**Background**
Machine shops that turn steel rings still load many of their lathes by hand. They need a floor-mounted, six-axis industrial robot arm with a gripper, which takes blanks from a table and holds them up to the chuck. The arm stands among coolant and chips. Its drives and safety circuits sit in a separate cabinet.

**Goals**
- Payload 50 kg, gripper included, at a reach of about 2,050 mm to the wrist centre.
- Load moments at the wrist up to 200 N m in roll and bend, and 120 N m in twist.
- Speeds of at least 160°/s on the first three axes and 220°/s at the wrist; at least 300° of swivel.
- Repeatability ±0.1 mm.
- Grip rings of 175 to 190 mm outside diameter, weighing up to 15 kg, and keep hold of them if the air fails.
- Hold every axis, fully loaded, without power.
- Worn cables can be changed without opening a gearbox.

**Constraints**
- Volume: 400 a year.
- Works cost: 24,000 euros at most, without the cabinet.
- Mass: 750 kg at most, for the customers' hoists.
- The base, with its connectors, stands within 850 × 650 mm and takes M20 floor anchors.
- Tool flange to ISO 9409-1-80-6-M8.
- Supply: 200 V servo drives, 24 V DC and air at 6 bar.
- Protection: IP54.
- Mechanical end stops on the first three axes must arrest an overrun at full speed and load.
- The maker is a machine builder. It cannot grind gear teeth itself, and tooling for any one part may cost 15,000 euros at most.

The designer's answer:

**What the stretched arm asks**

The worst static case is the arm level and fully loaded. A wrist moment of 200 N m lets the 50 kg sit 0.41 m ahead of the wrist centre. With my mass estimates for the links, the shoulder carries (50 × 2.31 + 25 × 1.9 + 22 × 1.4 + 70 × 0.9 + 130 × 0.4) × 9.81, about 3,000 N m. The elbow carries about 1,080 N m.

The link lengths follow from the reach. The shoulder stands 150 mm ahead of the swivel axis, the lower arm is 870 mm long, and the forearm is 1,015 mm long at an offset of 170 mm. Stretched, they give 150 + 870 + √(1,015² + 170²) = 2,049 mm.

**Where the wrist motors go**

Motors in the wrist would save the long shafts. But three of them weigh 21 kg, and moving these from the elbow to the wrist adds 21 × 1.03 × 9.81 = 212 N m at the shoulder. Their cables would also have to follow the roll axis through ±360°.

I put all three above the elbow's axis and drive the wrist through nested shafts: a 42/32 mm tube for roll, a 28/18 mm tube for bend and a 15 mm shaft for twist. The twist motor sits on the forearm's axis. The other two drive through 45:69 gears at 114 mm centres. Set 27° to either side, these centres leave 103.5 mm between the upper motors' axes and 101.6 mm of height above the lower one, just enough for 100 mm frames.

The price is a long, thin inner shaft. A needle bush steadies it inside the bend tube.

**Holding the shoulder without a balancer**

A spring or gas balancer would unload the shoulder, but it costs money and needs room beside the lower arm. I use a 5 kW motor and a 131:1 cycloidal reducer instead. At standstill the motor gives 32 N m without limit of time: 32 × 131 × 0.85 = 3,560 N m, of which I count on 3,500. At rated speed only 2,650 N m is continuous, so the arm can't keep moving fast at full stretch and full load all day.

The same motor drives the swivel, which saves a type. The other axes compare as follows:

| Axis | Needed, N m | Rated, N m | Motor at top speed |
|---|---|---|---|
| Elbow, 151:1 | 1,080 | 1,500 | 4,530 of 5,000 rpm |
| Roll and bend, 90:1 overall | 200 | 265 | about 3,850 of 5,000 rpm |
| Twist, 69:1 | 120 | 140 | about 4,260 of 5,000 rpm |

All six reducers are bought with their main bearings, so the joints need no separate large bearings.

**A swivel with a hole through it**

With the motor on the swivel axis, the cables would have to loop around the outside through 330°. I choose a hollow reducer, fed by a 24:92 gear pair from a motor at the side. The harness rises through a 90 mm bore. A hard-anodised sleeve and a lip seal keep the grease out.

The gear pair has 0.24 mm of backlash at 184 mm radius. Divided by the reducer's 34:1, that is 0.24 / 184 / 34 × 2,050 = 0.08 mm at full reach. It is why these flanks are ground after hardening, although that work must be bought in.

**Castings: iron below the elbow, aluminium beyond**

At 400 a year, sand patterns suit the tooling limit best; dies for housings of this size would exceed it. Welded boxes would need the same machining, with seams to make and relieve as well. So ten main pieces are sand castings, with 3 mm of machining stock and mostly 2° of draft.

The base and turret housing are cast iron, and the turret and lower arm are ductile iron. The lower arm is a closed box with 11 mm walls. Near its lower core opening the section modulus is about 240,000 mm³, so the shoulder's 7,000 N m peak gives 29 MPa.

From the elbow outward everything cast is A356-T6, because iron would weigh about 2.6 times as much there. The forearm's 120 mm seat has a 107 mm bore and a modulus of 62,400 mm³. The elbow's 3,900 N m peak gives 62 MPa, against 165 MPa at yield.

Most brackets and covers are laser-cut sheet, folded where needed. Shafts and caps are turned.

**A wrist that comes off in one piece**

The tilting housing straddles a narrow wrist body, with the bend reducer on one side and a ball bearing on the other. Three splines let the whole wrist slide off the forearm.

Twelve M8 screws hold the roll output. At 30 N m each clamps with about 18.8 kN, so friction carries 12 × 18,800 × 0.12 × 0.039 = 1,060 N m, against a 660 N m peak. A dowel keeps the zero.

**Gripping rings**

Two jaws would leave a ring free to shift sideways, so I buy a three-jaw centric gripper. It hangs square to the flange, so the forearm stays nearly level over a blank that lies flat. The hardened fingers close from 200 to 168 mm diameter.

Without air each jaw still presses with 700 N. At rest, a 15 kg blank then needs a friction of 147 / 2,100 = 0.07, and the fingers' teeth bite through oil. A pilot-operated check valve on the gripper also shuts the air in.

**Stopping an overrun**

The swivel's stop is a 40 mm steel pin under the turret, which meets a block on the base. It bends at about 10,670 mm³ × 750 MPa = 8 kN m, and is then changed. I estimate 5.3 kJ for the worst overrun, which takes 5,300 / 8,000 = 0.66 rad, or 38°, of bending.

The shoulder and elbow have smaller blocks, each on a 16 mm shear pin. The shoulder's peak torque puts 7,000 / 0.150 = 47 kN on its pin, or 232 MPa. Their urethane pads soften only slow contact.

**Cables and air**

The wiring parts at a plug plate in the turret housing. Below it, single wires and thin screened pairs twist with the swivel: 165° over 345 mm. Above it, each motor has its own sheathed cable, clamped on both sides of each joint that it crosses. Either set can be changed without opening a gear chamber.

Air runs to a valve on a plate above the wrist motors, along a duct over the forearm, and by a coiled hose to the gripper.

**Building and servicing it**

The swivel is built upside down, bolted to the base and stood up. The shoulder reducer, lower arm, elbow and forearm follow, then the three large motors. The wrist slides in while its gears still turn freely, and its motors come last. Pinions are drawn onto the motor shafts by the end thread, which spares the motors' bearings. Wiring, covers and gripper finish the job.

Plugged ports serve the grease chambers. Pairs of reamed 6 mm holes take a gauge for zeroing each axis.

**Check against the brief**

- Payload and reach: met by calculation for holding and short moves, 50 kg at 2,049 mm. Long fast runs at full stretch would exceed the shoulder's continuous 2,650 N m. This stays open until the buyer states his cycle; if it overloads the motor, the shoulder needs a larger one or a balancer.
- Wrist moments: met, 265 and 140 N m rated against 200 and 120.
- Speed: met, 180°/s on the large axes, 255°/s in roll and bend, 370°/s in twist, against 160 and 220°/s. Motor heating over a real cycle is to be tested.
- Swivel: met, 330° against 300°.
- Repeatability: to be tested.
- Ring diameter: met, 168 to 200 mm for rings of 175 to 190. Grip without air: to be tested with oily blanks, also in a stop from full speed.
- Holding without power: met by calculation. The shoulder brake gives 42 × 131 = 5,500 N m and the elbow's 16 × 151 = 2,400 N m; the 9 N m wrist brakes give over 600 N m on every wrist axis. The swivel's axis is upright, so no weight turns it; its brake is of the same type as the shoulder's.
- Cable change: met.
- Mass: met, 654 kg with gripper, against 750.
- Base: met, 735 × 550 mm over the power inlet, against 850 × 650. The cabinet's plugs aren't in the model, and must fit in the 115 mm left. M20 anchors and tool flange: met.
- Supply: met, with 200 V motors, 24 V brakes and valve, and a 6 bar gripper.
- IP54: to be tested.
- End stops: the swivel's is to be tested. Missed at shoulder and elbow, whose stops bear the drives' peak torque but don't absorb a full-speed overrun. Before release, both need energy-absorbing buffers in place of the urethane pads, longer than these at the cost of some travel, and sized so that such an overrun overloads neither the lugs and shear pins nor the gear case. The model doesn't have these buffers yet; it still has the urethane pads.
- Tooling: not costed; sand patterns serve the limit, but each set must be quoted against 15,000 euros.
- Works cost: not costed. Shared motor types and the missing balancer serve it, but the whole parts list has to be priced against 24,000 euros.

Two more points need proof. The gear case is the most stressed casting, at an estimated 111 MPa under the elbow's peak torque, against 165 MPa at yield. Its fatigue life and the forearm's must be worked out before release, and the walls thickened if they fall short. The swivel harness needs a twisting test.

design.py (build123d, millimetres) builds the pieces and their assembly, and ends with product, the parts list, where each made piece names the folder of its shop programs. Its other words: bodies: what moves as one, the first standing still; joins: how the copies of a body hold; joints: a tree, each at 0 in the pose drawn; couples: gears, screws, belts and cables; cables: drawn only; order: each copy with the way it comes from, and how far; show: about six seconds of the product at work; stands: false if it is held, hung or bolted down; mounted: what a wall, door or bench holds; yearly: how many are made in a year; spec: the ratings, loads, sizes and flows of such a product; drives: what moves each axis; tools: tool points with their payload; harnesses: wires and cables with their ends, holds and runs, cut to length; tolerances: datums, sizes and fits that matter, by piece. Part 1 of 6:

FILE: design.py
"""Six-axis machine-tending robot: 50 kg payload, 2,050 mm reach, with a three-jaw gripper."""

import math
from collections import namedtuple
from functools import cache

from build123d import *


X, Y, Z = Vector(1, 0, 0), Vector(0, 1, 0), Vector(0, 0, 1)

# ---------------------------------------------------------------- Axes and pose
SHOULDER_X, SHOULDER_Z = 150, 580  # height above the floor
ARM_LENGTH, ELBOW_OFFSET, FOREARM_LENGTH, FLANGE_DISTANCE = 870, 170, 1015, 175
LEAN, DIP, ROLL, BEND, TWIST = 36, 6, 42, -8, -42

# ---------------------------------------------------------------- Shop standards
STOCK, DRAFT = 3, 2  # machining stock and draft of the castings
LEAD = -0.5  # a corner's third figure: a radius, or a chamfer if negative
MOUTH = 0.6  # lead-in of a bored seat
SLIP, LOOSE = 0.04, 0.1  # off a pilot, and off a large or coated one
SNUG, TIGHT, SHRUNK = 0.01, 0.04, 0.06  # interference of a bearing's seat, of a pressed wheel, and of steel in aluminium
GROOVES = {2: (3, 1.5), 1.5: (2, 1.15)}  # an O-ring's cord: its groove's width and depth, for a quarter of squeeze
PITCH = {3: 0.5, 4: 0.7, 5: 0.8, 6: 1, 8: 1.25, 10: 1.5, 12: 1.75, 16: 1.5, 20: 1.5}
CLEAR = {3: 3.4, 4: 4.5, 5: 5.5, 6: 6.6, 8: 9, 10: 11, 12: 13.5, 20: 22}  # ISO 273
HEAD = {3: 5.5, 4: 7, 5: 8.5, 6: 10, 8: 13, 10: 16, 12: 18}  # ISO 4762
WASHERS = {8: (16, 1.6), 10: (20, 2)}  # ISO 10673, normal series
KEY_W, KEY_L, KEY_SEAT, KEY_WAY = 4, 10, 2.5, 1.8  # DIN 6885 keys, which only back up press fits
SHIM = 0.5  # the middle of a set from 0.2 to 0.8, in steps of 0.05
RUBBER_T, RUBBER_GAP, FOAM_T, FOAM_GAP = 2, 1.6, 5, 3.4  # gaskets, free and fitted: rubber on machined faces, foam on cast ones
PORT_PITCH, PORT_PLUG_PROUD = 1, 2  # the grease ports: M8x1, for DIN 906 taper plugs and DIN 71412 nipples
GAUGE_D, GAUGE_DEPTH = 6, 7  # the holes for the zeroing gauges
ZERO_PLATE, ZERO_PLATE_HOLES = (28, 12, 3), 18  # the plates that carry the zero marks of roll and bend
BEND_K, BEND_RADII = 0.38, {3: 3, 6: 10}  # inside radius for a thickness

# ---------------------------------------------------------------- Bought drives
Motor = namedtuple("Motor", "side corner plate stator brake cap_d cap pilot circle screw shaft_d shaft shoulder_d end_screw rotor_d key_w key_way socket plug")
MAIN_MOTOR = Motor(180, 228, 18, 105, 50, 72, 32, 114.3, 200, 12, 35, 60, 42, 12, 124, 10, 3.3, 128, 40)
ELBOW_MOTOR = MAIN_MOTOR._replace(stator=80, socket=58, plug=23)
WRIST_MOTOR = Motor(100, 134, 12, 120, 45, 66, 48, 95, 115, 8, 16, 35, 20, 6, 56, 5, 2.3, 78, 17)
SOCKET_HEIGHT, ENCODER_PLUG, PLUG_THREAD, PLUG_PITCH = 12, 12, 6, {12: 1, 17: 1, 23: 1, 40: 1.5}
SHAFT_SHOULDER, END_WASHERS = 4, {12: (44, 5), 6: (22, 3)}  # the end screw draws a hub against the shaft's shoulder

# Cycloidal reducers: z = 0 is the back of the case's flange, "face" the output face
Reducer = namedtuple("Reducer", "flange_d flange spigot_d spigot barrel_d barrel face carrier_d input_d case_bolts out_bolts")
SWIVEL_RV = Reducer(450, 30, 385, 32, 385, 65, 70, 345, 160, (420, 24, 12), (290, 18, 12))
SHOULDER_RV = Reducer(290, 22, 240, 30, 240, 91, 96, 215, 50, (266, 16, 12), (180, 18, 12))
ELBOW_RV = Reducer(280, 20, 205, 45, 220, 35, 40, 185, 50, (256, 16, 10), (150, 12, 12))
ROLL_RV = Reducer(135, 15, 110, 15, 110, 50, 55, 96, 50, (123, 12, 6), (78, 12, 8))
BEND_RV = Reducer(148, 14, 118, 14, 118, 35, 38, 102, 36, (133, 12, 6), (80, 12, 8))
TWIST_RV = Reducer(108, 29, 86, 10, 86, 34, 36, 80, 20, (97, 12, 5), (66, 6, 8))
WRIST_DOWEL_D, WRIST_DOWEL_L = 6, 16  # one each in the roll and bend outputs and the twist case keeps the zero

# ---------------------------------------------------------------- Gears and bearings
Gear = namedtuple("Gear", "module teeth width pressure", defaults=(20,))
CENTRE_GEAR, SWIVEL_PINION = Gear(4, 92, 24), Gear(4, 24, 30)
WRIST_WHEEL, WRIST_PINION = Gear(2, 69, 14), Gear(2, 45, 14)
CROSS_GEAR, IDLER_GEAR = Gear(1.5, 20, 14), Gear(1.5, 36, 14)  # the cross gears leave the cartridges' draw holes open
Mitre = namedtuple("Mitre", "module teeth width bore front back hub_d nose_d")  # front and back from the apex
BEND_MITRE, TWIST_MITRE = Mitre(2, 26, 7, 25, 27, 50, 35, 33), Mitre(2, 18, 8, 12, 14, 27, 22, 14.5)
ROLL_SPLINE, BEND_SPLINE, TWIST_SPLINE = (Gear(0.7, teeth, width, 25) for teeth, width in ((54, 16), (37, 23), (19, 15)))  # involute splines
HOB_RUN_OUT = 9
BACKLASH, SPLINE_PLAY, MITRE_BACKLASH = {1.5: 0.06, 2: 0.06, 4: 0.12}, 0.03, 0.12  # off the thickness of each tooth; the spur gears' by module
BEARINGS = {"6000": (10, 26, 8), "6001": (12, 28, 8), "6801": (12, 21, 5), "6807": (35, 47, 7),
            "6305": (25, 62, 17), "6908": (40, 62, 12), "6810": (50, 65, 7)}
STOCKED = ("6000",)  # the others are bought with C3 clearance
SHIMS = {"Bend": (25.1, 33), "Twist": (12.1, 14.5), "Cartridge": (42.2, 49.8), "Neck": (53, 61.8)}  # they set the mitre gears' mesh, and take up the neck bearing's float
BORE_SNAP_RING, HUB_SNAP_RING, SNAP_GROOVE = (43.6, 48.2, 1.5), (33.9, 38.5, 1.5), 1.6  # SB 47 and SW 35, as they sit
SLEEVE_SEAL, INPUT_SEAL, WRIST_SEAL = (100, 120, 12), (50, 72, 8), (50, 65, 7)  # DIN 3760
SEAL_LEADS = {50: (46, 5.5), 100: (95, 7)}  # a shaft's 20 degree lead-in for the lip: its small diameter and its length
# O-rings between faces: bore and cord
FACE_RINGS = {"Base": (260, 2), "Sleeve": (100, 2), "Motor": (120, 2), "Hub": (140, 2), "Head": (120, 2), "Root": (112, 1.5),
              "Collar": (138, 1.5), "Neck": (90, 1.5), "Knuckle": (94, 1.5), "Cap": (118, 2), "Flange": (40, 1.5), "Housing": (44, 1.5)}
BORE_RINGS = {"Plate": (135.7, 1.5), "Tube": (39.8, 1.5)}  # O-rings in bores
COVER_CORD, COVER_RING_RADII = 1.5, (39.2, 31.2)
COUPLING_D, HUB_SCREW_Z = 30, 10  # the coupling's set screw, from its motor end

# ---------------------------------------------------------------- Base
FOOT_L, FOOT_W, FOOT_T = 600, 550, 24
BASE_TOP, BASE_ROOF, BASE_D, BASE_NECK_D, BASE_WALL = 200, 176, 410, 370, 13
TUNNEL_END, TUNNEL_W, TUNNEL_H = -400, 230, 165
BRIDGE_BACK, BRIDGE_UNDER, BRIDGE_SCREWS_Z = -315, 114, 128  # the tunnel's roof is thick under the swivel stop
BRACKET_AT, BRACKET_T, BRACKET_HOLES, BRACKET_CLAMP = Vector(-228, 0, 96), 6, 40, X * 22
EARTH_AT, EARTH_WASHER_T, EARTH_LUG_T = Vector(BRIDGE_BACK, -56, BRIDGE_SCREWS_Z), 0.7, 1
PANEL_W, PANEL_H, PANEL_T, PANEL_Z, PANEL_WINDOW = 196, 140, 4, 84, (146, 104)
PANEL_POWER, (PANEL_SIGNAL, PANEL_USER, PANEL_AIR, PANEL_BRAKES) = (0, 24), [(u, -26) for u in (-54, -18, 18, 54)]
POWER_WINDOW, POWER_HOLES = (112, 35), (130, 32)  # size 24 B bulkhead housing
DRAIN_R, DRAIN_Z = 110, 186
SWIVEL_STOP_R, SWIVEL_STOP_Z, STOP_PIN_ANGLE = 280, 170, -15  # the pin stands aside of the lower arm's swing
# An overrun of the swivel at full speed, reach and load brings 5.3 kJ, gears and rotor included. The ductile stop pin bends at 8 kN m,
# or 89 kN on its 90 mm lever, and has taken that up after 38 degrees; it would clear the block at 55. It is then changed.
STOP_PIN_D, STOP_PIN_SEAT, STOP_PIN_FREE, STOP_PIN_ROOT = 40, 75, 130, 304

# ---------------------------------------------------------------- Stops
Stop = namedtuple("Stop", "length width height holes screw")
ARM_BLOCK, SWIVEL_BLOCK = Stop(48, 34, 24, (31, 17), 8), Stop(48, 68, 44, (24, 44), 12)
SHEAR_PIN_D, SHEAR_PIN_L, SHEAR_PIN_SEAT = 16, 45, 24  # it takes the blow, up to 180 kN; the screws only hold the block down
PAD_L, PAD_W, PAD_H = 24, 34, 22

# ---------------------------------------------------------------- Turret
DECK_Z, DECK_TOP, DECK_D, CHAMBER_TOP = BASE_TOP + SWIVEL_RV.face, 354, 460, 340
PAD_TOP = 358  # the machined pads on the deck
CENTRE_GEAR_Z, CENTRE_GEAR_BORE, CENTRE_BOLTS = 308, 120, (140, 6, 8)
SWIVEL_MOTOR_ANGLE, SWIVEL_MOTOR_Z = 222, 380
SWIVEL_CENTRES = CENTRE_GEAR.module * (CENTRE_GEAR.teeth + SWIVEL_PINION.teeth) / 2
SHOULDER_FACE, SHOULDER_SEAT, SHOULDER_MOUTH = -58, -120, -190  # along y
RING_D, RING_BACK, BARREL_D, RECESS_D = 296, -92, 254, 236
RIB_Y, RIB_END, RIB_TOP, RIB_T = -54, -262, 620, 14
RIB_CLAMP = (-238, -64, 590)
CORE_WINDOW, CORE_WINDOW_AT = (90, 44, 16), (100, -50, DECK_TOP + 20)  # it reaches down to the deck, so that the hollow pedestal drains
SLEEVE_D, SLEEVE_BORE, SLEEVE_FLANGE, SLEEVE_BOLTS = 100, 90, 136, (120, 4, 6)
BOX_BACK, BOX_FRONT, BOX_Y, BOX_W, BOX_WALL = -365, -6, 215, 150, 9
BOX_TOP_BACK, BOX_TOP_FRONT, BOX_FOOT = 614, 596, 14
LAND_AT, LAND_L, LAND_W, LAND_H, LAND_DRAFT = Vector(-116, BOX_Y, BOX_TOP_FRONT - 4), 170, 44, 17, 10
TONGUE_AT = Vector(-80, BOX_Y + 110, PAD_TOP)
BOX_CAP, BOX_FLOOR = (-200, 144, 465), PAD_TOP + BOX_WALL + 3
Cap = namedtuple("Cap", "d hole bolts")
CORE_CAP, CAP_T = Cap(70, 40, (55, 3, 5)), 6
ENTRY, ENTRY_WINDOW, ENTRY_HOLES = (60, 98, 17), (48, 66), 84
WALL_ENTRY, FLOOR_ENTRY = Vector(-278, 136, 410), Vector(-321, 228, PAD_TOP)
# The housing reaches over the cable sleeve as a hood, with a lid over the harness's clamp
HOOD_NOSE, HOOD_BACK, HOOD_TOP, HOOD_WALL = 62, -108, 440, 9
HOOD_LID_AT, HOOD_LID_SIZE, HOOD_WINDOW = Vector(-46, 53, HOOD_TOP), (112, 146, 8), (80, 114, 14)
HOOD_SCREWS = [(u, v) for u in (-48, 32) for v in (-65, 65)]  # clear of the lower arm's hub
HOOD_CLAMP, HOOD_CLAMP_TURN = Vector(-44, 82, BOX_FLOOR + 14), 15
# The plate in the housing on which the swivel's harness meets the outer cables
PLUG_PLATE_AT, PLUG_PLATE_T, PLUG_PLATE_FOOT, PLUG_PLATE_W, PLUG_PLATE_H = Vector(-282, BOX_Y, BOX_FLOOR), 6, 160, 96, 200
# Its sockets: thread, place across, height
PLATE_SOCKETS = {"m1": (40, 21, 49), "m2": (40, 21, 104), "m3": (23, 30, 148), "m4": (17, -6, 146), "m5": (17, -34, 128), "m6": (17, -30, 96),
                 "trunk": (23, 18, 182), "user": (12, -34, 160)}
PLUG_PLATE_AIR, PLUG_PLATE_EARTHS = (-16, 184), [(-28, 38), (-28, 64)]
COVER_T = 3
CELL_Y = -44
BOARD_W, BOARD_H, BOARD_T, BOARD_CORNER, BOARD_Z, BOARD_HOLES, STANDOFF = 90, 120, 1.6, 3, 505, (80, 110), 12

# ---------------------------------------------------------------- Lower arm
HUB_D, HUB_NEAR, HUB_FAR, HUB_FLOOR = 314, -20, 118, 62
HEAD_D, HEAD_NEAR, HEAD_FAR, HEAD_FLOOR = 286, 113, 164, 150
ARM_STEP, ARM_WALL, ARM_CORNER = 692, 11, 22
# Sections: height above the shoulder, half width, near face, far face
ARM_ROWS = [(90, 86, -15, 112), (210, 83, -15, 116), (330, 85, -10, 120), (450, 90, -1, 126),
            (570, 85, 9, 135), (690, 79, 17, 152), (810, 84, 24, 158)]
ARM_STOP_R, ARM_PLUGS = 166, [(side * 80, HUB_NEAR - 2, 150) for side in (-1, 1)]
ARM_DOG_TAPS = [(x, HUB_NEAR, z) for x, z in ((-52, 134), (84, 119), (103, 103))]
ARM_RIB, ARM_RIB_W = [(-19, 190), (-19, 290, 80), (-11, 335, 80), (0, 440)], 95  # its crest: y, z
ARM_LUG_AT, ARM_LUG_H = Vector(-76, 28, 240), 20
FEED_WEDGE, FEED_WEDGE_W = [(12, 30), (52, 70), (12, 70)], 60  # its corners: under a cap's seat, and from the cap's axis
ELBOW_STOP_Y = 36
ARM_POSTS, ARM_CAPS, ARM_CAP = [(0, 132, 290), (0, 132, 490)], [(0, 122, 212), (0, 152, 605)], Cap(100, 70, (85, 3, 5))
POST_D, POST_L = 25, 164
GUARD_T, GUARD_FLATS, GUARD_EDGE, GUARD_CLAMPS = 3, (94, 44), 16, [(60, 257), (60, 420)]
GUARD_EARTH = Vector(38, 385, GUARD_T)  # the guard's masked seats on its posts earth the lower arm too

# ---------------------------------------------------------------- Elbow housing and gear case
DISC_D, DISC_NEAR, ELBOW_FACE, ELBOW_SEAT, BOSS_D = 286, 70, 90, -25, 230
WALL_BACK, WALL_FRONT, CASE_STEP, CASE_FLOOR, CASE_LUMPS, CASE_FRONT = 135, 160, 205, 221, 231, 250  # along x
CASE_HALF = [(52, -99), (90, -60), (90, 28), (112, 46), (112, 164)]  # y, z about the forearm
CASE_SCREWS = [(28, -86), (72, -55), (90, 42), (11, 153)]
WRIST_CENTRES, WRIST_MOTOR_ANGLE = WRIST_WHEEL.module * (WRIST_WHEEL.teeth + WRIST_PINION.teeth) / 2, 27
PINION_X, BEND_WHEEL_X, ROLL_WHEEL_X, ROLL_BEARING_X, CASE_BORE = WALL_BACK + SHAFT_SHOULDER, 188, 204, 232, 56
CASE_LEDGE, CASE_BLEND, LEDGE_FILLET, FLOOR_FILLET = 213, 30, 11, 5  # the floor before the bend pinion, and the chambers' blends
WHEEL_BEARING_X, WHEEL_STUDS = ROLL_WHEEL_X + 3, (76, 3, 8)  # studs through the bend wheel press the roll wheel on, and draw it
VALVE_PAD, ELBOW_CLAMP, EAR_PLUG = 172, (138, -88, -100), (-124, 60, 96)
WALL_DRAFT, GUSSET_T, GUSSET_TOP, DRIVER_HOLE, NECK_POCKET = 1.2, 22, 204, 14, Vector(118, 0, 77)
DRUM_RIBS = (225, 247.5)

# ---------------------------------------------------------------- Forearm
TUBE_D, TUBE_WALL, TUBE_SEAT_D, TUBE_SEAT_L, ROOT_BOLTS = 123, 8, 120, 85, (96, 8, 10)
COLLAR_X, COLLAR_D, COLLAR_FLANGE, COLLAR_END, COLLAR_NOSE_D, COLLAR_BOLTS = 767, 176, 12, 849, 138, (154, 12, 8)
ROLL_RV_X, COLLAR_MOUTH, COLLAR_SPIGOT, SEAL_PLATE_T = 800, 138, 4, 12
ROLL_TUBE, BEND_TUBE, TWIST_SHAFT_D = (42, 32), (28, 18), 15
ROLL_TUBE_X, ROLL_TUBE_END, TUBE_RING_X, TWIST_SHAFT_X = 218, 785, 755, 171
STEADY_X, STEADY_D, STEADY_L = 392, 21, 16

# ---------------------------------------------------------------- Wrist, about its centre
NECK_END, NECK_D, KNUCKLE_D, KNUCKLE_NEAR, KNUCKLE_FAR = ROLL_RV_X + ROLL_RV.face - FOREARM_LENGTH, 76, 82, -46, 42
NECK_FLANGE_D, NECK_BORE, KNUCKLE_BORE, KNUCKLE_PLUGS = 100, 56, 58, [(-20, 6, 37), (6, 6, 37)]
FORK_RING_D, FORK_RING_IN, FORK_RING_OUT = 150, 45, 66
CHEEK_IN, CHEEK_FLOOR, CHEEK_OUT, CHEEK_RADII, POCKET_RADII, SIDE_COVER_T = -49, -66, -86, (56, 43), (37, 29), 8
CROSS_X = CROSS_GEAR.module * (CROSS_GEAR.teeth + IDLER_GEAR.teeth)
CARTRIDGE_D, CARTRIDGE_NOSE, NECK_SPACER_BORE = 42, TWIST_MITRE.back - SHIM, 53
CARTRIDGE_BOSS_D, CARTRIDGE_BOSS_H = 62, 8  # on the inside of the cheek, round the second cartridge's head
CARTRIDGE_DRAW, IDLER_DRAW = (39, 4, 5), (38, 2, 5)  # tapped holes for a puller
TWIST_RV_X = 124
FLANGE_D, FLANGE_T, FLANGE_RECESS, FLANGE_BOLTS, FLANGE_PIN = 100, 15, 50, (80, 6, 8), 8  # ISO 9409-1-80-6-M8

# ---------------------------------------------------------------- Gripper, from the tool face
ADAPTER_T, PLATE_TOP, PLATE_T, PLATE_L, PLATE_W, ADAPTER_PILOT = 20, -52, 16, 275, 110, 5
GRIPPER_X, GRIPPER_D, GRIPPER_H, GRIPPER_BOLTS, GRIPPER_DOWELS = 150, 150, 72, (90, 3, 8), 80
JAW_IN, JAW_OUT, JAW_W, JAW_STROKE, JAW_HOLES = 34, 88, 24, 16, (56, 78)
FINGER_IN, FINGER_GRIP, FINGER_OUT, FINGER_FOOT, FINGER_H, FINGER_W = 44, 100, 125, 22, 96, 20
FINGER_TEETH, TOOTH_PITCH = 4, 5
LOCK_AT, LOCK_SIZE, LOCK_HOLES = Vector(-64, 0, -20), (54, 32, 22), 40  # the holding valve, on a flat of the gripper

# ---------------------------------------------------------------- Dress pack
SADDLE_X, SADDLE_W, SADDLE_PAD, SADDLE_EAR, SADDLE_SCREWS = 297, 58, 78, 15, 154
SADDLE_T, SADDLE_WINDOW, SADDLE_WINDOWS, SADDLE_WINDOW_ANGLE = 7, 18, 30, 31
DUCT, DUCT_WALL, DUCT_CORNER, DUCT_FROM, DUCT_TO = 35, 3, 1, 236, 800
DUCT_NUT, DUCT_NUT_HOLES = (36, 20, 8), 22
JUNCTION, JUNCTION_AT = (160, 82, 56), (305, -44, -123)
Clamp = namedtuple("Clamp", "bores width height holes grip")  # a bore: across, height, diameter; the single ones: DIN 3015-1, groups 4 and 3
ARM_CLAMP, SMALL_CLAMP = Clamp(((0, 21, 28),), 59, 42, 40, 24), Clamp(((0, 18, 22),), 50, 36, 33, 21)
TWIN_CLAMP = Clamp(((-9, 24, 16.5), (9, 24, 16.5), (-5, 8.5, 6), (5, 8.5, 6)), 62, 36, 48, 21)
CLAMP_L = 30
MOTOR_CABLE_D, ENCODER_CABLE_D, USER_CABLE_D, AIR_HOSE_D, BOND_D = (16.6, 16.6, 11.4, 8.4, 8.4, 8.4), 6.1, 5.2, 8, 4.2
CABLE_D = {**{f"m{axis}": d for axis, d in enumerate(MOTOR_CABLE_D, 1)}, **{f"e{axis}": ENCODER_CABLE_D for axis in range(1, 7)}, "user": USER_CABLE_D, "air": AIR_HOSE_D, "bond": BOND_D}
# Each cable has a slit grommet of its own in its entry
ENTRY_BORES = {"Wall": {"m1": (-13, -19), "m2": (-13, 12), "e1": (12, 8), "e2": (12, 22)},
               "Floor": {name: (u, v) for u, row in ((-15, ("e3", "e4", "e5", "e6")), (0, ("air", "m4", "user", "m5")), (15, ("m3", "m6", "bond"))) for name, v in zip(row, (-24, -8, 8, 24))}}


# ================================================================ Sketches and features
Cut = namedtuple("Cut", "kind points way d depth more pitch", defaults=(None,))
CUTS = []  # the machined features of the pieces built so far, in their order, for the programs


def facing(origin, way, turn=0):
    """The plane through a point that looks one way."""
    across = Y if abs(way.X) > 0.5 else X
    return Plane(origin, way.cross(across).cross(way).rotate(Axis((0, 0, 0), way), turn), way)


def polar(radius, angle):
    return radius * math.cos(math.radians(angle)), radius * math.sin(math.radians(angle))


def ring(centre, way, bolts, start=None):
    """The points of a bolt circle (diameter, count), half a step off the axes unless told."""
    circle, count = bolts[:2]
    start = 180 / count if start is None else start
    return [facing(centre, way).from_local_coords(polar(circle / 2, start + k * 360 / count)) for k in range(count)]


def spread(centre, way, spots, turn=0):
    return [facing(centre, way, turn).from_local_coords(spot) for spot in spots]


def pair(pitch):
    return [(-pitch / 2, 0), (pitch / 2, 0)]


def oblong(length, width, *edge):
    return [(i * length / 2, j * width / 2, *edge) for i, j in ((-1, -1), (1, -1), (1, 1), (-1, 1))]


def outline(corners, plane=Plane.XY):
    """A sketch through corners (u, v), each with an optional radius or chamfer."""
    points, spans = [Vector(c[0], c[1]) for c in corners], []
    for k, corner in enumerate(corners):
        here, size = points[k], corner[2] if len(corner) > 2 else 0
        back, on = (points[k - 1] - here).normalized(), (points[(k + 1) % len(points)] - here).normalized()
        half = math.radians(back.get_angle(on)) / 2
        reach = size / math.tan(half) if size > 0 else -size
        crown = here + (back + on).normalized() * (size / math.sin(half) - size) if size > 0 else None
        spans.append((here + back * reach, crown, here + on * reach))
    with BuildSketch(plane) as sketch:
        with BuildLine():
            for k, (start, crown, end) in enumerate(spans):
                if (start - spans[k - 1][2]).length > 1e-6:
                    Line(spans[k - 1][2], start)
                if crown is not None:
                    ThreePointArc(start, crown, end)
                elif start != end:
                    Line(start, end)
        make_face()
    return sketch.sketch


def oval(radii, length, plane):
    """A sketch of two circles, a length apart, and their tangents."""
    angle = math.degrees(math.acos((radii[0] - radii[1]) / length))
    (ax, ay), (bx, by) = polar(radii[0], angle), polar(radii[1], angle)
    with BuildSketch(plane) as sketch:
        with BuildLine():
            ThreePointArc((ax, ay), (-radii[0], 0), (ax, -ay))
            Line((ax, -ay), (length + bx, -by))
            ThreePointArc((length + bx, -by), (length + radii[1], 0), (length + bx, by))
            Line((length + bx, by), (ax, ay))
        make_face()
    return sketch.sketch


def half_section(profile, centre=(0, 0, 0), way=Z):
    """The sketch to revolve, from corners (diameter, height along the axis)."""
    across = facing(centre, way).x_dir
    return outline([(d / 2, *rest) for d, *rest in profile], Plane(centre, across, across.cross(way)))


def spin(profile, centre=(0, 0, 0), way=Z, mode=Mode.ADD):
    revolve(half_section(profile, centre, way), Axis(centre, way), mode=mode)


def prism(corners, origin, way, length, taper=0, turn=0, mode=Mode.ADD):
    extrude(outline(corners, facing(origin, way, turn)), length, dir=way, taper=taper, mode=mode)


def rods(points, way, d, length, mode=Mode.ADD):
    with Locations(*[facing(point, way) for point in points]):
        Cylinder(d / 2, length, align=(Align.CENTER, Align.CENTER, Align.MIN), mode=mode)


def tube(outside, inside, start, end, edge=LEAD):
    return [(inside, start, edge), (outside, start, edge), (outside, end, edge), (inside, end, edge)]


def turn(profile):
    """A turned body about z."""
    CUTS.append(Cut("turn", [], Z, 0, 0, profile))
    spin(profile)


def sink(kind, points, way, d, depth, profile, more=None, pitch=None):
    """Takes a round tool's shape out at each point; way looks out of the metal."""
    CUTS.append(Cut(kind, [Vector(p) for p in points], way, d, depth, more, pitch))
    tool = Solid.revolve(half_section(profile).face(), 360, Axis.Z)
    with Locations(*[facing(point, way) for point in points]):
        add(tool, mode=Mode.SUBTRACT)


def drill_point(d, angle=140):
    return d / 2 / math.tan(math.radians(angle / 2))


def tap_drill(size, pitch):
    return round(size - pitch + 0.01, 1)


def spot(points, way, d, height=STOCK + 2, inner=0):
    """A spot face or counterbore whose floor lies at the points."""
    sink("spot", points, way, d, height, tube(d, inner, 0, height, 0), inner)


def back_spot(points, way, d, width=STOCK + 1):
    """A spot face on the far side of a wall, cut through the bore."""
    sink("back", points, way, d, width, tube(d, 0, -width, 0, 0))


def bore(point, way, d, depth):
    """A bored seat with its lead-in."""
    sink("bore", [point], way, d, depth, [(0, -depth), (d, -depth), (d, -MOUTH), (d + 2 * MOUTH, 0), (0, 0)])


def drill(points, way, d, depth):
    sink("drill", points, way, d, depth, [(0, -depth - drill_point(d)), (d, -depth), (d, 0), (0, 0)])


def tap(points, way, size, depth, fine=None):
    pitch = fine or PITCH[size]
    core, deep = tap_drill(size, pitch), depth + 2 * pitch
    sink("tap", points, way, size, depth, [(0, -deep - drill_point(core)), (core, -deep), (core, -depth), (size, -depth), (size, 0), (0, 0)], deep, pitch)


def ream(points, way, d, depth, angle=140):
    core, deep = d - 0.2, depth + 0.5
    sink("ream", points, way, d, depth, [(0, -deep - drill_point(core, angle)), (core, -deep), (core, -depth), (d, -depth), (d, 0), (0, 0)], deep)


def face_off(centre, way, length, width, height=STOCK + 1):
    CUTS.append(Cut("face", [Vector(centre)], way, 0, height, (length, width)))
    prism(oblong(length, width), centre, way, height, mode=Mode.SUBTRACT)


def pocket(sketch, way, depth, cutter):
    CUTS.append(Cut("pocket", [sketch.face().center()], way, cutter, depth, sketch.face()))
    extrude(sketch, depth, dir=-way, mode=Mode.SUBTRACT)


def slab(sketch, thickness, cutter=16, edge=0):
    """A body milled to an outline, standing on z = 0, with its top edge chamfered if asked."""
    CUTS.append(Cut("outline", [Z * thickness], Z, cutter, thickness, (sketch.face(), edge)))
    body = extrude(sketch, thickness, dir=Z)
    if edge:
        chamfer(body.edges().group_by(Axis.Z)[-1], edge)


def groove(point, way, name):
    """A face groove for an O-ring."""
    inside, cord = FACE_RINGS[name]
    (width, depth), mean = GROOVES[cord], inside + cord
    sink("groove", [point], way, width, depth, tube(mean + width, mean - width, -depth, 0, 0), Wire.make_circle(mean / 2, facing(point, way)))


def oval_groove(radii, length, point, way, cord):
    (width, depth), plane = GROOVES[cord], facing(point, way)
    outer, mean, inner = (oval([r + side * width / 2 for r in radii], length, plane).face() for side in (1, 0, -1))
    CUTS.append(Cut("groove", [point], way, width, depth, mean.outer_wire()))
    extrude(outer - inner, depth, dir=-way, mode=Mode.SUBTRACT)


def ring_step(name):
    """Diameter and depth of the step that takes an O-ring round a pilot."""
    inside, cord = FACE_RINGS[name]
    return inside + 2 * GROOVES[cord][0], GROOVES[cord][1]


def key_sketch(plane):
    with BuildSketch(plane) as sketch:
        SlotOverall(KEY_L, KEY_W, rotation=90)
    return sketch.sketch


def key_seat(d, z):
    pocket(key_sketch(facing((d / 2 + 0.5, 0, z), X)), X, KEY_SEAT + 0.5, 3)


def neck(d, start, end):
    """A groove, plunged on the lathe down to a diameter."""
    CUTS.append(Cut("neck", [Z * start, Z * end], Z, d, 0, None))
    spin(tube(d + 10, d, start, end, 0), mode=Mode.SUBTRACT)


def recess(d, hole, start, end):
    """A groove in a bore, plunged on the lathe out to a diameter."""
    CUTS.append(Cut("recess", [Z * start, Z * end], Z, d, 0, hole))
    spin(tube(d, hole - 1, start, end, 0), mode=Mode.SUBTRACT)


def keyway(d, start, end, width=KEY_W, depth=KEY_WAY):
    CUTS.append(Cut("keyway", [Z * start, Z * end], Z, width, d / 2 + depth, None))
    prism([(0, -width / 2), (d / 2 + depth, -width / 2), (d / 2 + depth, width / 2), (0, width / 2)], Z * start, Z, end - start, mode=Mode.SUBTRACT)


def tip_d(gear):
    return gear.module * (gear.teeth + 2)


def root_d(gear):
    return gear.module * (gear.teeth - 2.5)


def minor_d(spline):
    """The bore of a splined hub."""
    return spline.module * (spline.teeth - 1)


def half_gap(gear, radius, backlash):
    """Half the angle of the gap between two involute teeth, at a radius."""
    pressure = math.radians(gear.pressure)
    rolled = math.acos(min(1, gear.module * gear.teeth / 2 * math.cos(pressure) / radius))
    return math.degrees((math.pi / 2 + backlash / gear.module) / gear.teeth - math.tan(pressure) + pressure + math.tan(rolled) - rolled)


def hob(gear, start, play=None):
    """Cuts the tooth gaps; a tooth stands on +x."""
    backlash = play or BACKLASH[gear.module]
    CUTS.append(Cut("hob", [Z * start], Z, backlash, gear.width, gear))
    module, teeth, width, pressure = gear
    pitch, root = module * teeth / 2, root_d(gear) / 2
    foot = max(root, pitch * math.cos(math.radians(pressure)))
    flank = [polar(r, half_gap(gear, r, backlash)) for r in (foot, pitch, tip_d(gear) / 2 + 0.05 * module)]
    other = [(u, -v) for u, v in flank]
    floor = [polar(root, 0.9 * half_gap(gear, root, backlash))] if foot > root else []
    with BuildSketch() as gap:
        with BuildLine():
            ThreePointArc(*flank)
            ThreePointArc(*other)
            Polyline(flank[2], (pitch + 2 * module, 0), other[2])
            Polyline(flank[0], *floor, *[(u, -v) for u, v in floor], other[0])
        make_face()
    gaps = [Pos(0, 0, start) * Rot(0, 0, (k + 0.5) * 360 / teeth) * gap.face() for k in range(teeth)]
    extrude(gaps, width, dir=Z, mode=Mode.SUBTRACT)


def spline_bore(spline, start, end):
    """Broaches a hub for a splined shaft; a space lies on +x."""
    half, corners = 90 / spline.teeth, []
    (u, v), slope = polar(spline.module * spline.teeth / 2, half), math.tan(math.radians(spline.pressure - half))
    flank = [(u + h * spline.module, v - h * spline.module * slope) for h in (-0.6, 1.2)]
    for k in range(spline.teeth):
        corners += [tuple(Vector(a, side * b).rotate(Axis.Z, 4 * half * k))[:2] for side in (-1, 1) for a, b in flank[::-side]]
    CUTS.append(Cut("spline", [Z * start, Z * end], Z, 0, 0, corners))
    prism(corners, Z * start, Z, end - start, mode=Mode.SUBTRACT)


def bend_allowance(thickness):
    return math.pi / 2 * (BEND_RADII[thickness] + BEND_K * thickness)


def setback(thickness):
    return BEND_RADII[thickness] + thickness


def sheet(corners, thickness, holes=(), windows=(), bend=None):
    """A laser-cut blank with holes (u, v, d), folded up square from u = bend."""
    with BuildSketch() as blank:
        add(outline(corners))
        for u, v, d in holes:
            with Locations((u, v)):
                Circle(d / 2, mode=Mode.SUBTRACT)
        for window in windows:
            add(window if isinstance(window, Face) else outline(window), mode=Mode.SUBTRACT)
    flat = blank.face()
    CUTS.append(Cut("sheet", [], Z, bend, thickness, flat))
    if bend is None:
        extrude(flat, thickness, dir=Z)
        return
    end = bend + bend_allowance(thickness)
    foot = extrude(flat.split(Plane.YZ.offset(bend), Keep.BOTTOM), thickness, dir=Z)
    revolve(foot.faces().sort_by(Axis.X)[-1], Axis((bend, 0, setback(thickness)), -Y), 90)
    leg = Pos(bend + setback(thickness), 0, setback(thickness)) * Rot(0, -90, 0) * Pos(-end, 0, 0) * flat.split(Plane.YZ.offset(end), Keep.TOP)
    extrude(leg, thickness, dir=-X)


def unfolded(bend, thickness, height):
    """Where a height on the upright leg lies in the flat."""
    return bend + bend_allowance(thickness) + height - setback(thickness)


def sized(spots, d):
    return [(u, v, d) for u, v in spots]


# ================================================================ Places that two pieces share
ORIGIN = Vector(0, 0, 0)
SHOULDER = Vector(SHOULDER_X, 0, SHOULDER_Z)
ELBOW = Z * ARM_LENGTH  # on the lower arm
ROOT = Z * ELBOW_OFFSET  # the forearm's line, on the elbow housing
SWIVEL_MOTOR_AT = Vector(*polar(SWIVEL_CENTRES, SWIVEL_MOTOR_ANGLE), SWIVEL_MOTOR_Z)
ROLL_MOTOR_AT, BEND_MOTOR_AT = (Vector(WALL_BACK, *polar(WRIST_CENTRES, 90 + side * WRIST_MOTOR_ANGLE)) for side in (1, -1))
WRIST_MOTORS_AT = [ROLL_MOTOR_AT, BEND_MOTOR_AT, X * WALL_BACK]
HUB_SEAT, HEAD_SEAT = SHOULDER_FACE + SHOULDER_RV.face, ELBOW_FACE + ELBOW_RV.face
ANCHORS = [(i * x, j * y, FOOT_T - 1) for x, y in ((265, 170), (195, 240)) for i in (-1, 1) for j in (-1, 1)]  # M20
BASE_PORTS = ring(Z * (BASE_ROOF - 2), Z, (216, 4))  # they hold the casting on the mill, and are plugged for good
# Each gear chamber is filled at one end and drained at the other. A port: its place, its way out, and the wall to be drilled
DRAIN_PORTS = [((187.8, 0, DRAIN_Z), X, 77)]
DECK_PORTS = [((100, 150, DECK_TOP), Z, 14), ((-130, 96, DECK_TOP), Z, 14)]
BARREL_PORT_AT, BARREL_PORT_WAY, BARREL_TAP_WAY = SHOULDER + Y * -107, Z.rotate(Axis.Y, -33), Z.rotate(Axis.Y, -73)
BARREL_PORTS = [(BARREL_PORT_AT + BARREL_PORT_WAY * 137.5, BARREL_PORT_WAY, 31)]
BOSS_PORTS = [(Y * 24 + way * (BOSS_D / 2 + 0.2), way, 17) for way in (-X, -Z.rotate(Axis.Y, -22.5))]
CASE_PORTS = [((180, 52, 164), Z, 13), ((180, 0, -99), -Z, 26), ((172, -114, 87), -Y, 17), ((172, -92, -15), -Y, 23)]
COLLAR_PORT_R, COLLAR_PORT_Z = 82.8, 27
COLLAR_PORTS = [(Z * COLLAR_PORT_Z + way * COLLAR_PORT_R, way, 15) for way in (Y, -Y)]
SPUR_DRAIN_WAY, MITRE_PORT_WAY = X.rotate(Axis.Y, 45), Z.rotate(Axis.X, 30)
SPUR_PORTS = [((-CHEEK_RADII[0], -75, 0), -X, 19), (Vector(CROSS_X, -75, 0) + SPUR_DRAIN_WAY * CHEEK_RADII[1], SPUR_DRAIN_WAY, 14)]
MITRE_PORTS = [(X * 108 + way * 55, way, 33) for way in (MITRE_PORT_WAY, -MITRE_PORT_WAY)]
CAP_PORTS, FLANGE_PORTS = [(Z * (BEND_RV.spigot + 11), Z, 10)], [(Z * (FLANGE_T - 7), Z, 11)]  # the outlets behind the bend and twist reducers
ROLL_JOINT, BEND_JOINT, TWIST_JOINT = (X * NECK_END, -X, ROLL_RV.out_bolts), (Y * KNUCKLE_FAR, Y, BEND_RV.out_bolts), (X * TWIST_RV_X, X, TWIST_RV.case_bolts)
COLLAR_ZERO, CHEEK_ZERO = Vector(1.5 - COLLAR_D / 2, 0, 9), Vector(2 - CHEEK_RADII[0], -62, 0)
# Two reamed holes stand in line across each axis at its zero. A gauge with two pins enters both, and the encoder is set there.
GAUGE_HOLES = {"Base": [((0, -187.4, 188), -Y)], "Turret": [((0, -229.5, 285), -Y), (SHOULDER + Vector(RING_D / 2, -75, 0), X)],
               "Lower arm": [((HUB_D / 2, 0, 0), X), (ELBOW + Vector(-HEAD_D / 2, 126, 0), -X)], "Elbow housing": [((-DISC_D / 2, 81, 0), -X)],
               "Collar": [(COLLAR_ZERO, -X)], "Wrist body": [((NECK_END + 12, -NECK_FLANGE_D / 2, 0), -Y), ((0, 32, 52), Z)],
               "Tilting housing": [((0, 58, FORK_RING_D / 2), Z), ((TWIST_RV_X - 9, 0, -55), -Z)], "Tool flange": [((0, -FLANGE_D / 2, FLANGE_T / 2), -Y)]}
FOOT_TAPS = spread(Z * FOOT_T, Z, oblong(200, 500))  # for the earth strap and the transport brackets
STOP_PIN_AT, STOP_LUG_T = Vector(*polar(SWIVEL_STOP_R, STOP_PIN_ANGLE), STOP_PIN_ROOT), STOP_PIN_SEAT + 10
STOP_PIN_WAY, STOP_GROOVE_Z, STOP_GROOVE_D = X.rotate(Axis.Z, STOP_PIN_ANGLE), 48, STOP_PIN_D - 2  # a set screw enters the pin's groove
STOP_SET_AT = STOP_PIN_AT + Z * STOP_GROOVE_Z + STOP_PIN_WAY * (STOP_GROOVE_D / 2 + 20)
SWIVEL_STOP = ((*polar(-SWIVEL_STOP_R, STOP_PIN_ANGLE), SWIVEL_STOP_Z), Z, 90 + STOP_PIN_ANGLE)
SHOULDER_STOP, ELBOW_STOP = ((0, HUB_NEAR, ARM_STOP_R), -Y, 0), ((0, ELBOW_STOP_Y, ARM_STEP), Z, 0)
ARM_PORTS = spread(Y * (HUB_FLOOR + 2), Y, pair(56)) + spread(ELBOW + Y * (HEAD_FLOOR + 1), Y, pair(56))  # grease outlets
PANEL_AT, PANEL_SCREWS = Vector(TUNNEL_END, 0, PANEL_Z), oblong(PANEL_W - 22, PANEL_H - 22)
BRACKET_SCREWS = spread((BRIDGE_BACK, 0, BRIDGE_SCREWS_Z), -X, pair(BRACKET_HOLES))
INLET_SCREWS = spread((*PANEL_POWER, PANEL_T), Z, oblong(*POWER_HOLES))
GUARD_HOLES = [(u + side, s) for u, s in GUARD_CLAMPS for side, _ in pair(ARM_CLAMP.holes)]
GUARD_TIE_HOLES = [(u, s) for u in (41, 56) for s in (240, 275, 310)]
BOX_FEET = [Vector(x, BOX_Y + side * (BOX_W / 2 + 13), PAD_TOP) for x, side in ((-230, -1), (-165, -1), (-40, 1), (-230, 1))]
PLUG_PLATE_HOLES = [(12, v) for v, _ in pair(60)]
PLUG_PLATE_SCREWS = spread((PLUG_PLATE_AT.X, BOX_Y, PAD_TOP), Z, PLUG_PLATE_HOLES)
CAP_DRAW_HOLES = spread(Z * (CAP_T + 2), Z, pair(14), 90)  # for a handle that draws the housing's cap
BOX_PLUGS, BOX_SMALL_PLUGS = ([(x, 139, z) for z in (540, 417)] for x in (-339, -318))
COVER_SCREWS = [(side * y, z) for y, z in ((61, 378), (59, 480), (50, 578)) for side in (-1, 1)]  # y from the housing's middle, z
MAST_AT, MAST_T, MAST_FLATS, MAST_HOLES = Vector(-200, 322, PAD_TOP), 6, (31, 232), [(14, -30), (14, 30)]
MAST_CLAMP = Vector(MAST_FLATS[0] + setback(MAST_T), 0, 208)
# The wall and a stop lug stand over four of the elbow reducer's sixteen holes
ELBOW_BOLTS = [p for k, p in enumerate(ring(Y * DISC_NEAR, -Y, ELBOW_RV.case_bolts)) if k not in (0, 1, 2, 5)]
CASE_OUTLINE = [(y, z, 14) for y, z in CASE_HALF] + [(-y, z, 14) for y, z in reversed(CASE_HALF)]
CASE_BOLTS = [Vector(0, side * y, z) for y, z in CASE_SCREWS for side in (-1, 1)]
CASE_DOWELS = [Vector(0, -80, -32), Vector(0, 80, -32)]
ROOT_PIN_R, COLLAR_PIN_R = ROOT_BOLTS[0] / 2, COLLAR_BOLTS[0] / 2  # the pins that clock forearm and collar
STAY_AT, STAY_T, STAY_FLATS, STAY_HOLES = Vector(104, ELBOW_FACE, 174), 6, (30, 200), [(13, -16), (13, 16)]
STAY_CLAMP, STAY_TURN = Vector(STAY_FLATS[0] + setback(STAY_T), -12, 184), 45
VALVE_PLATE_T, VALVE_PLATE_SCREWS, DUCT_TOP_AT = 5, [(147, -42), (147, 42)], Vector(279, 0, VALVE_PAD)
VALVE_AT, REGULATOR_AT, VALVE_HOLES, VALVE_FOOT = (92, 0), (190, -36), 44, 15
DUCT_Z, DUCT_REST_AT, DUCT_REST_T = VALVE_PAD - DUCT / 2, Vector(COLLAR_X - COLLAR_FLANGE, 0, 0), 3
DUCT_FOOT_AT, COUPLER_AT = Vector(723, 0, VALVE_PAD - DUCT), Vector(DUCT_TO - 22, 0, VALVE_PAD - DUCT)
DUCT_SCREWS, DUCT_REST_SCREWS, COUPLER_SCREWS = (spread(at, Z, pair(DUCT_NUT_HOLES)) for at in (DUCT_TOP_AT, DUCT_FOOT_AT, COUPLER_AT))
HANGER_T, HANGER_SCREWS = 4, [(SADDLE_X - 40, -76), (SADDLE_X + 40, -76)]
LID_T, LID_SCREWS, TERMINAL_HOLES = 3, oblong(148, 70) + oblong(96, 70) + pair(148), 92
JUNCTION_SOCKETS = [(-JUNCTION[0] / 2, v, 30) for v in (-15, 15)]
SIDE_COVER_SCREWS = [polar(47, a) for a in (80, 145, 215, 280)] + [(CROSS_X + polar(36, a)[0], polar(36, a)[1]) for a in (-85, 0, 85)]
PLATE_SCREWS, PLATE_PINS = (-38, 0, 38), (-19, 19)


def motor_bolts(motor, centre, way):
    return ring(centre, way, (motor.circle, 4))


def clamp_holes(clamp, centre, way, turn=0):
    return spread(centre, way, pair(clamp.holes), turn)


def grease_ports(ports):
    for place, way, wall in ports:
        tap([place], way, 8, 12 if wall > 14 else wall + 3, PORT_PITCH)
        if wall > 14:
            drill([place], way, tap_drill(8, PORT_PITCH), wall + 2)


def gauge_holes(name):
    for place, way in GAUGE_HOLES[name]:
        ream([place], way, GAUGE_D, GAUGE_DEPTH)


def dowel_place(centre, way, bolts):
    return ring(centre, way, bolts, 0)[0]


def wrist_dowel_hole(centre, way, bolts):
    ream([dowel_place(centre, way, bolts)], way, WRIST_DOWEL_D, WRIST_DOWEL_L / 2 + 1)

def stop_screws(block, centre, way, turn):
    return spread(centre, way, oblong(*block.holes), turn)


def stop_seat(block, centre, way, turn):
    tap(stop_screws(block, centre, way, turn), way, block.screw, 2.25 * block.screw)
    ream([centre], way, SHEAR_PIN_D, SHEAR_PIN_SEAT + 1, 118)


def stop_grip(block):
    """The height of its screws' heads."""
    return block.height - block.screw - 1


def entry_seat(centre, way):
    """A window that the plugs pass, under a split cable entry."""
    pocket(outline(oblong(*ENTRY_WINDOW, 9), facing(centre, way)), way, 18, 16)
    tap(spread(centre, way, pair(ENTRY_HOLES), 90), way, 5, 18)


# ================================================================ Base
@cache
def base_outside():
    with BuildPart() as body:
        for angle in (-42, 42):  # ribs out to the anchors
            prism(oblong(700, 22, 8), ORIGIN, Z, 170, DRAFT, angle)
        spin([(0, 0), (690, 0), (690, FOOT_T), (BASE_NECK_D - 10, 165), (0, 165)], mode=Mode.INTERSECT)
        prism(oblong(FOOT_L, FOOT_W, 70), Z * -STOCK, Z, FOOT_T + STOCK, DRAFT)
        spin([(0, 0), (BASE_D + 40, 0), (BASE_D + 40, FOOT_T - 1), (BASE_D, FOOT_T + 1, 16), (BASE_NECK_D, BASE_TOP + 4 + STOCK), (0, BASE_TOP + 4 + STOCK)])
        prism(oblong(290, TUNNEL_W, 16), (TUNNEL_END + 137, 0, -STOCK), Z, TUNNEL_H + STOCK, DRAFT)
        prism(oblong(SWIVEL_BLOCK.width + 6, SWIVEL_BLOCK.length + 4, 4), Vector(SWIVEL_STOP[0]) - Z * 6, Z, STOCK + 6, DRAFT, STOP_PIN_ANGLE)
    return body.part


@cache
def base_room():
    with BuildPart() as room:
        prism(oblong(280, TUNNEL_W - 24, 14), (TUNNEL_END + 158, 0, -10), Z, TUNNEL_H - 2, DRAFT)
        prism(oblong(200, TUNNEL_W), (BRIDGE_BACK + 100, 0, BRIDGE_UNDER), Z, 60, mode=Mode.SUBTRACT)  # the stop's bridge, from wall to wall and into the neck
        spin([(0, -10), (BASE_D - 2 * BASE_WALL + 8, -10), (BASE_NECK_D - 2 * BASE_WALL + 6, BASE_ROOF - 2, 10),
              (SLEEVE_D - 2 * STOCK, BASE_ROOF - 2), (SLEEVE_D - 2 * STOCK, BASE_TOP + 15), (0, BASE_TOP + 15)])
        prism(oblong(*PANEL_WINDOW, 12), PANEL_AT, X, 35)
        prism(oblong(TUNNEL_W + 4, TUNNEL_H + 14), PANEL_AT, -X, 15)
        for x, y, _ in FOOT_TAPS:  # room for the ends of the screws
            spin([(0, -10), (36, -10), (24, 6), (0, 6)], (x, y, 0))
    return room.part


def make_base():
    with BuildPart() as base:
        add(base_outside())
        add(base_room(), mode=Mode.SUBTRACT)
        tap(BASE_PORTS, -Z, 8, BASE_TOP - BASE_ROOF + 12)
        tap(FOOT_TAPS, Z, 8, FOOT_T - 3)
        face_off((-50, 0, 0), -Z, FOOT_L + 104, FOOT_W + 4)
        heads = ring(Z * BASE_ROOF, -Z, SWIVEL_RV.out_bolts)
        spot(heads, -Z, 22)
        drill(heads, -Z, CLEAR[12], BASE_TOP - BASE_ROOF + 2)
        spot([Z * BASE_ROOF], -Z, SLEEVE_FLANGE + 4)
        tap(ring(Z * BASE_ROOF, Z, SLEEVE_BOLTS), -Z, 6, 12)
        spot([Z * (BASE_TOP + 4)], Z, BASE_NECK_D + 8)
        bore(Z * (BASE_TOP + 4), Z, SWIVEL_RV.carrier_d, 4)
        spot([Z * (BASE_TOP - 3)], Z, 232, 3)  # leads the grease under the carrier to the drain
        drill([(DRAIN_R, 0, BASE_TOP - 3)], Z, 8, BASE_TOP - DRAIN_Z - 1)
        grease_ports(DRAIN_PORTS)
        gauge_holes("Base")
        groove(Z * BASE_TOP, Z, "Base")
        bore(Z * (BASE_TOP - 3), Z, SLEEVE_D, BASE_TOP - BASE_ROOF - 2)
        step_d, step = ring_step("Sleeve")
        spot([Z * (BASE_ROOF + step)], -Z, step_d, step)
        tap([EARTH_AT], -X, 6, 14)
        tap(BRACKET_SCREWS, -X, 8, 17)
        spot(SWIVEL_STOP[:1], Z, 92)
        stop_seat(SWIVEL_BLOCK, *SWIVEL_STOP)
        spot(ANCHORS, Z, 40)
        drill(ANCHORS, Z, CLEAR[20], FOOT_T)
        ream([(0, side * 245, FOOT_T) for side in (-1, 1)], Z, 16, FOOT_T + 1)
        tap(spread(PANEL_AT, -X, PANEL_SCREWS), -X, 6, 15)
    return base.part


# ================================================================ Turret
def pedestal_sections(wall):
    rows = [(DECK_Z + 20 + 4.5 * wall, 5, 175 + 2.5 * wall), (440, 10, 240), (SHOULDER_Z - 20, 12, 270)]  # height, back, front
    return [outline(oblong(front - back - 2 * wall, 110 - 2 * wall, 24 - wall), facing(((back + front) / 2, -119, z), Z)) for z, back, front in rows]


@cache
def turret_outside():
    under = DECK_Z - STOCK
    with BuildPart() as body:
        # The stop pin's lug is stepped underneath, to give the pin its free length
        prism([(175, -80), (SWIVEL_STOP_R + 41, -42, 26), (SWIVEL_STOP_R + 41, 42, 26), (SWIVEL_STOP_R - 14, 42), (175, 17)], Z * under, Z,
              STOP_PIN_ROOT + STOP_LUG_T - under, DRAFT, STOP_PIN_ANGLE)
        spin([(DECK_D + 12, under), (2 * DECK_D, under), (2 * DECK_D, STOP_PIN_ROOT - STOCK), (DECK_D + 14, STOP_PIN_ROOT - STOCK, 8)], mode=Mode.SUBTRACT)
        # Deck with the swivel motor's boss and the shelf
        spin([(0, under), (DECK_D, under), (DECK_D - 6, DECK_TOP, 20), (SLEEVE_FLANGE + 16, DECK_TOP), (SLEEVE_FLANGE + 6, PAD_TOP), (0, PAD_TOP)])
        spin([(0, under), (236, under), (228, SWIVEL_MOTOR_Z + STOCK), (0, SWIVEL_MOTOR_Z + STOCK)], SWIVEL_MOTOR_AT - Z * SWIVEL_MOTOR_Z)
        prism(oblong(236, 258, 20), (-135, 237, under), Z, PAD_TOP - under, DRAFT)
        prism(oblong(226, BOX_W + 54, 16), (-135, BOX_Y + 1, PAD_TOP), Z, STOCK, DRAFT)
        # Pedestal and shoulder barrel
        loft(pedestal_sections(0))
        spin([(0, SHOULDER_MOUTH), (BARREL_D, SHOULDER_MOUTH, 5), (BARREL_D + 22, RING_BACK - 6, 6), (RING_D, RING_BACK, 6),
              (RING_D, SHOULDER_FACE + STOCK), (0, SHOULDER_FACE + STOCK)], SHOULDER, Y)
        # Transport lug under the motor
        prism([(16, 372, 8), (88, 372, 8), (88, 432, 8), (182, 432, 4), (182, 452, 4), (96, 512, 20), (16, 528, 10)], Y * -160, -Y, 50)
        # Rib behind the barrel, with its top flange and the pad of the twin clamp
        prism([(40, 470), (-85, 470, 60), (-85, 345), (-215, 345), (RIB_END, 540, 40), (RIB_END, RIB_TOP + 6, 12), (40, RIB_TOP - 4)], Y * (RIB_Y + RIB_T / 2), -Y, RIB_T)
        prism([(-190, RIB_Y + 4), (-190, RIB_Y - 9), (-50, RIB_Y - 9, 70), (40, -150), (40, RIB_Y + 4)], Z * (RIB_TOP - 22), Z, 16)
        prism(oblong(38, 66, 6), Vector(RIB_CLAMP) + Y * 6, -Y, 6 + STOCK)
        prism([(-30, RIB_Y + 4), (-30, RIB_Y - 8), (22, -150), (32, -150), (32, RIB_Y + 4)], Z * 542, Z, 12)  # second rib
        prism(oblong(26, 30, 5), (30, -140, 610), -X, 18, 4)  # boss at the flange's end
        for angle, side in ((196, 1), (-71, -1)):  # shoulder stop lugs, buttressed behind
            prism([(130, -12 * side), (184, -12 * side, 4), (184, 22 * side, 4), (130, 42 * side)], SHOULDER + Y * (HUB_NEAR - 5), -Y, 62, turn=angle)
    return body.part


@cache
def turret_room():
    with BuildPart() as room:
        loft(pedestal_sections(14))
        rods([SHOULDER], -Y, BARREL_D + 16, 200, Mode.SUBTRACT)
        prism(oblong(*CORE_WINDOW), CORE_WINDOW_AT, -Y, 40)
        prism(oblong(214, 236, 12), (-135, 237, DECK_Z - 10), Z, PAD_TOP - DECK_Z - 10, DRAFT)
        rods([Z * (DECK_Z - 20)], Z, DECK_D - 8, DECK_TOP - DECK_Z + 20, Mode.SUBTRACT)
        # The stop pin's hole
        rods([STOP_PIN_AT - Z * 10], Z, STOP_PIN_D - 2 * STOCK, STOP_PIN_SEAT + 10 - STOCK)
        # Gear chamber
        spin([(0, DECK_Z - 10), (SWIVEL_RV.spigot_d - 2 * STOCK, DECK_Z - 10), (SWIVEL_RV.spigot_d - 2 * STOCK, 299), (SWIVEL_RV.spigot_d + 6, 301),
              (SWIVEL_RV.spigot_d + 6, CHAMBER_TOP, 6), (166, CHAMBER_TOP), (164, CHAMBER_TOP - STOCK), (SLEEVE_D + 6, CHAMBER_TOP - STOCK),
              (SLEEVE_D + 6, PAD_TOP + 10), (0, PAD_TOP + 10)])
        spin([(0, -82), (196, -82, 8), (196, -28, 8), (MAIN_MOTOR.pilot - 2 * STOCK, -28), (MAIN_MOTOR.pilot - 2 * STOCK, 10), (0, 10)], SWIVEL_MOTOR_AT)
        # Motor recess, seal bore and reducer seat
        spin([(0, SHOULDER_MOUTH - 30), (RECESS_D + 2, SHOULDER_MOUTH - 30), (RECESS_D - 2, SHOULDER_SEAT - STOCK), (INPUT_SEAL[1] - 8, SHOULDER_SEAT - STOCK),
              (INPUT_SEAL[1] - 8, RING_BACK + 1), (SHOULDER_RV.spigot_d - 2 * STOCK, RING_BACK + 1), (SHOULDER_RV.spigot_d - 2 * STOCK, SHOULDER_FACE + STOCK),
              (RING_D + 2, SHOULDER_FACE + STOCK), (RING_D + 2, -20), (0, -20)], SHOULDER, Y)
    return room.part


def make_turret():
    with BuildPart() as turret:
        add(turret_outside())
        add(turret_room(), mode=Mode.SUBTRACT)
        face_off((-28, 46, DECK_Z), -Z, 544, 650)
        bore(Z * DECK_Z, -Z, SWIVEL_RV.spigot_d, SWIVEL_RV.spigot + 1)
        tap(ring(Z * DECK_Z, -Z, SWIVEL_RV.case_bolts), -Z, 12, 19)
        spot([Z * CHAMBER_TOP], -Z, CENTRE_BOLTS[0] + 30)  # over the centre gear's screws
        bore(Z * CHAMBER_TOP, -Z, SLEEVE_SEAL[1], SLEEVE_SEAL[2] + 1)
        spot([STOP_PIN_AT], -Z, STOP_PIN_D + 16)
        bore(STOP_PIN_AT, -Z, STOP_PIN_D, STOP_PIN_SEAT)
        drill([STOP_PIN_AT], -Z, CLEAR[10], STOP_LUG_T + 1)  # to drive a bent pin out
        tap([STOP_SET_AT], STOP_PIN_WAY, 10, 25)
        grease_ports(DECK_PORTS + BARREL_PORTS)
        drill([SHOULDER + Y * (RING_BACK + 1) + BARREL_PORT_WAY * 105], Y, 8, 18)  # leads the barrel's port in behind the reducer
        gauge_holes("Turret")
        tap([SHOULDER + Y * -174 + BARREL_TAP_WAY * 129], BARREL_TAP_WAY, 6, 14)  # spare, for a cable tie's mount
        face_off(SWIVEL_MOTOR_AT, Z, MAIN_MOTOR.corner + 2, MAIN_MOTOR.side + 1)
        bore(SWIVEL_MOTOR_AT, Z, MAIN_MOTOR.pilot, 30)
        groove(SWIVEL_MOTOR_AT, Z, "Motor")
        tap(motor_bolts(MAIN_MOTOR, SWIVEL_MOTOR_AT, Z), Z, 12, 20)
        face_off((-135, BOX_Y, PAD_TOP), Z, 236, BOX_W + 62)
        tap(BOX_FEET, Z, 10, 24)
        tap(spread(MAST_AT, Z, MAST_HOLES, 90), Z, 8, 24)
        face, seat = SHOULDER + Y * SHOULDER_FACE, SHOULDER + Y * SHOULDER_SEAT
        spot([face], Y, RING_D + 1)
        bore(face, Y, SHOULDER_RV.spigot_d, SHOULDER_RV.spigot + 1)
        tap(ring(face, Y, SHOULDER_RV.case_bolts), Y, 12, 22)
        spot([seat], -Y, MAIN_MOTOR.corner + 3)
        bore(seat, -Y, MAIN_MOTOR.pilot, 5)
        bore(seat + Y * 5, -Y, INPUT_SEAL[1], 14)
        tap(motor_bolts(MAIN_MOTOR, seat, -Y), -Y, 12, 20)
        spot([RIB_CLAMP], -Y, 80)
        tap(clamp_holes(TWIN_CLAMP, RIB_CLAMP, -Y, 90), -Y, 6, 20)
    return turret.part


def box_section(top, wall=0):
    """Corners (y, z) of the turret housing: drafted sides under a round top."""
    half = BOX_W / 2 - wall
    return [(-half, PAD_TOP + (wall + 3 if wall else -STOCK)), (half, PAD_TOP + (wall + 3 if wall else -STOCK)),
            (half - 5, top - wall, 58 - wall), (5 - half, top - wall, 58 - wall)]


def hood_outline(wall=0):
    """Round about the cable sleeve, and on into the housing's side."""
    nose, back, throat, side = HOOD_NOSE - wall, HOOD_BACK + wall, BOX_FRONT - 6 - wall, BOX_Y - BOX_W / 2 - 8 - wall
    return [(nose, -nose, nose - 2), (nose, side, nose - 2), (throat, side), (throat, BOX_Y - 40), (back, BOX_Y - 40), (back, wall / 2 - 26, 16 - wall), (wall / 3 - 45, -nose, 40 - wall)]


@cache
def turret_housing_outside():
    with BuildPart() as body:
        front = Plane((BOX_FRONT + 20, BOX_Y, 0), Y, X.rotate(Axis.Y, -DRAFT))
        loft([outline(box_section(BOX_TOP_BACK), facing((BOX_BACK - STOCK, BOX_Y, 0), X)), outline(box_section(BOX_TOP_FRONT), front)])
        fillet(body.faces().sort_by(Axis.X)[-1].edges().filter_by(lambda e: e.center().Z > PAD_TOP), 14)
        prism(oblong(222, BOX_W + 54, 12), (-135, BOX_Y, PAD_TOP - STOCK), Z, BOX_FOOT + STOCK, DRAFT)
        prism(oblong(100, 44, 10), TONGUE_AT - Z * STOCK, Z, BOX_FOOT + STOCK, DRAFT)  # a tongue for the mill's jaws
        prism(hood_outline(), Z * (PAD_TOP - STOCK), Z, HOOD_TOP - PAD_TOP + STOCK, DRAFT)
        prism(oblong(ENTRY[0] + 12, 20, 5), (WALL_ENTRY.X, WALL_ENTRY.Y + 6, PAD_TOP - STOCK), Z, ENTRY[1] + 8, DRAFT / 2)  # the cable entry's pad
        prism(oblong(LAND_L, LAND_W, 8), LAND_AT, Z, LAND_H, LAND_DRAFT)  # raised land on the top
        prism(oblong(28, 24, 5), (-284, 162, 566), Z, 22, 4)  # pad on the shoulder
        for x, y, z in BOX_PLUGS:
            prism(oblong(50, 30, 14), (x + 9, y + 9, z), -Y, 10, 8)
    return body.part
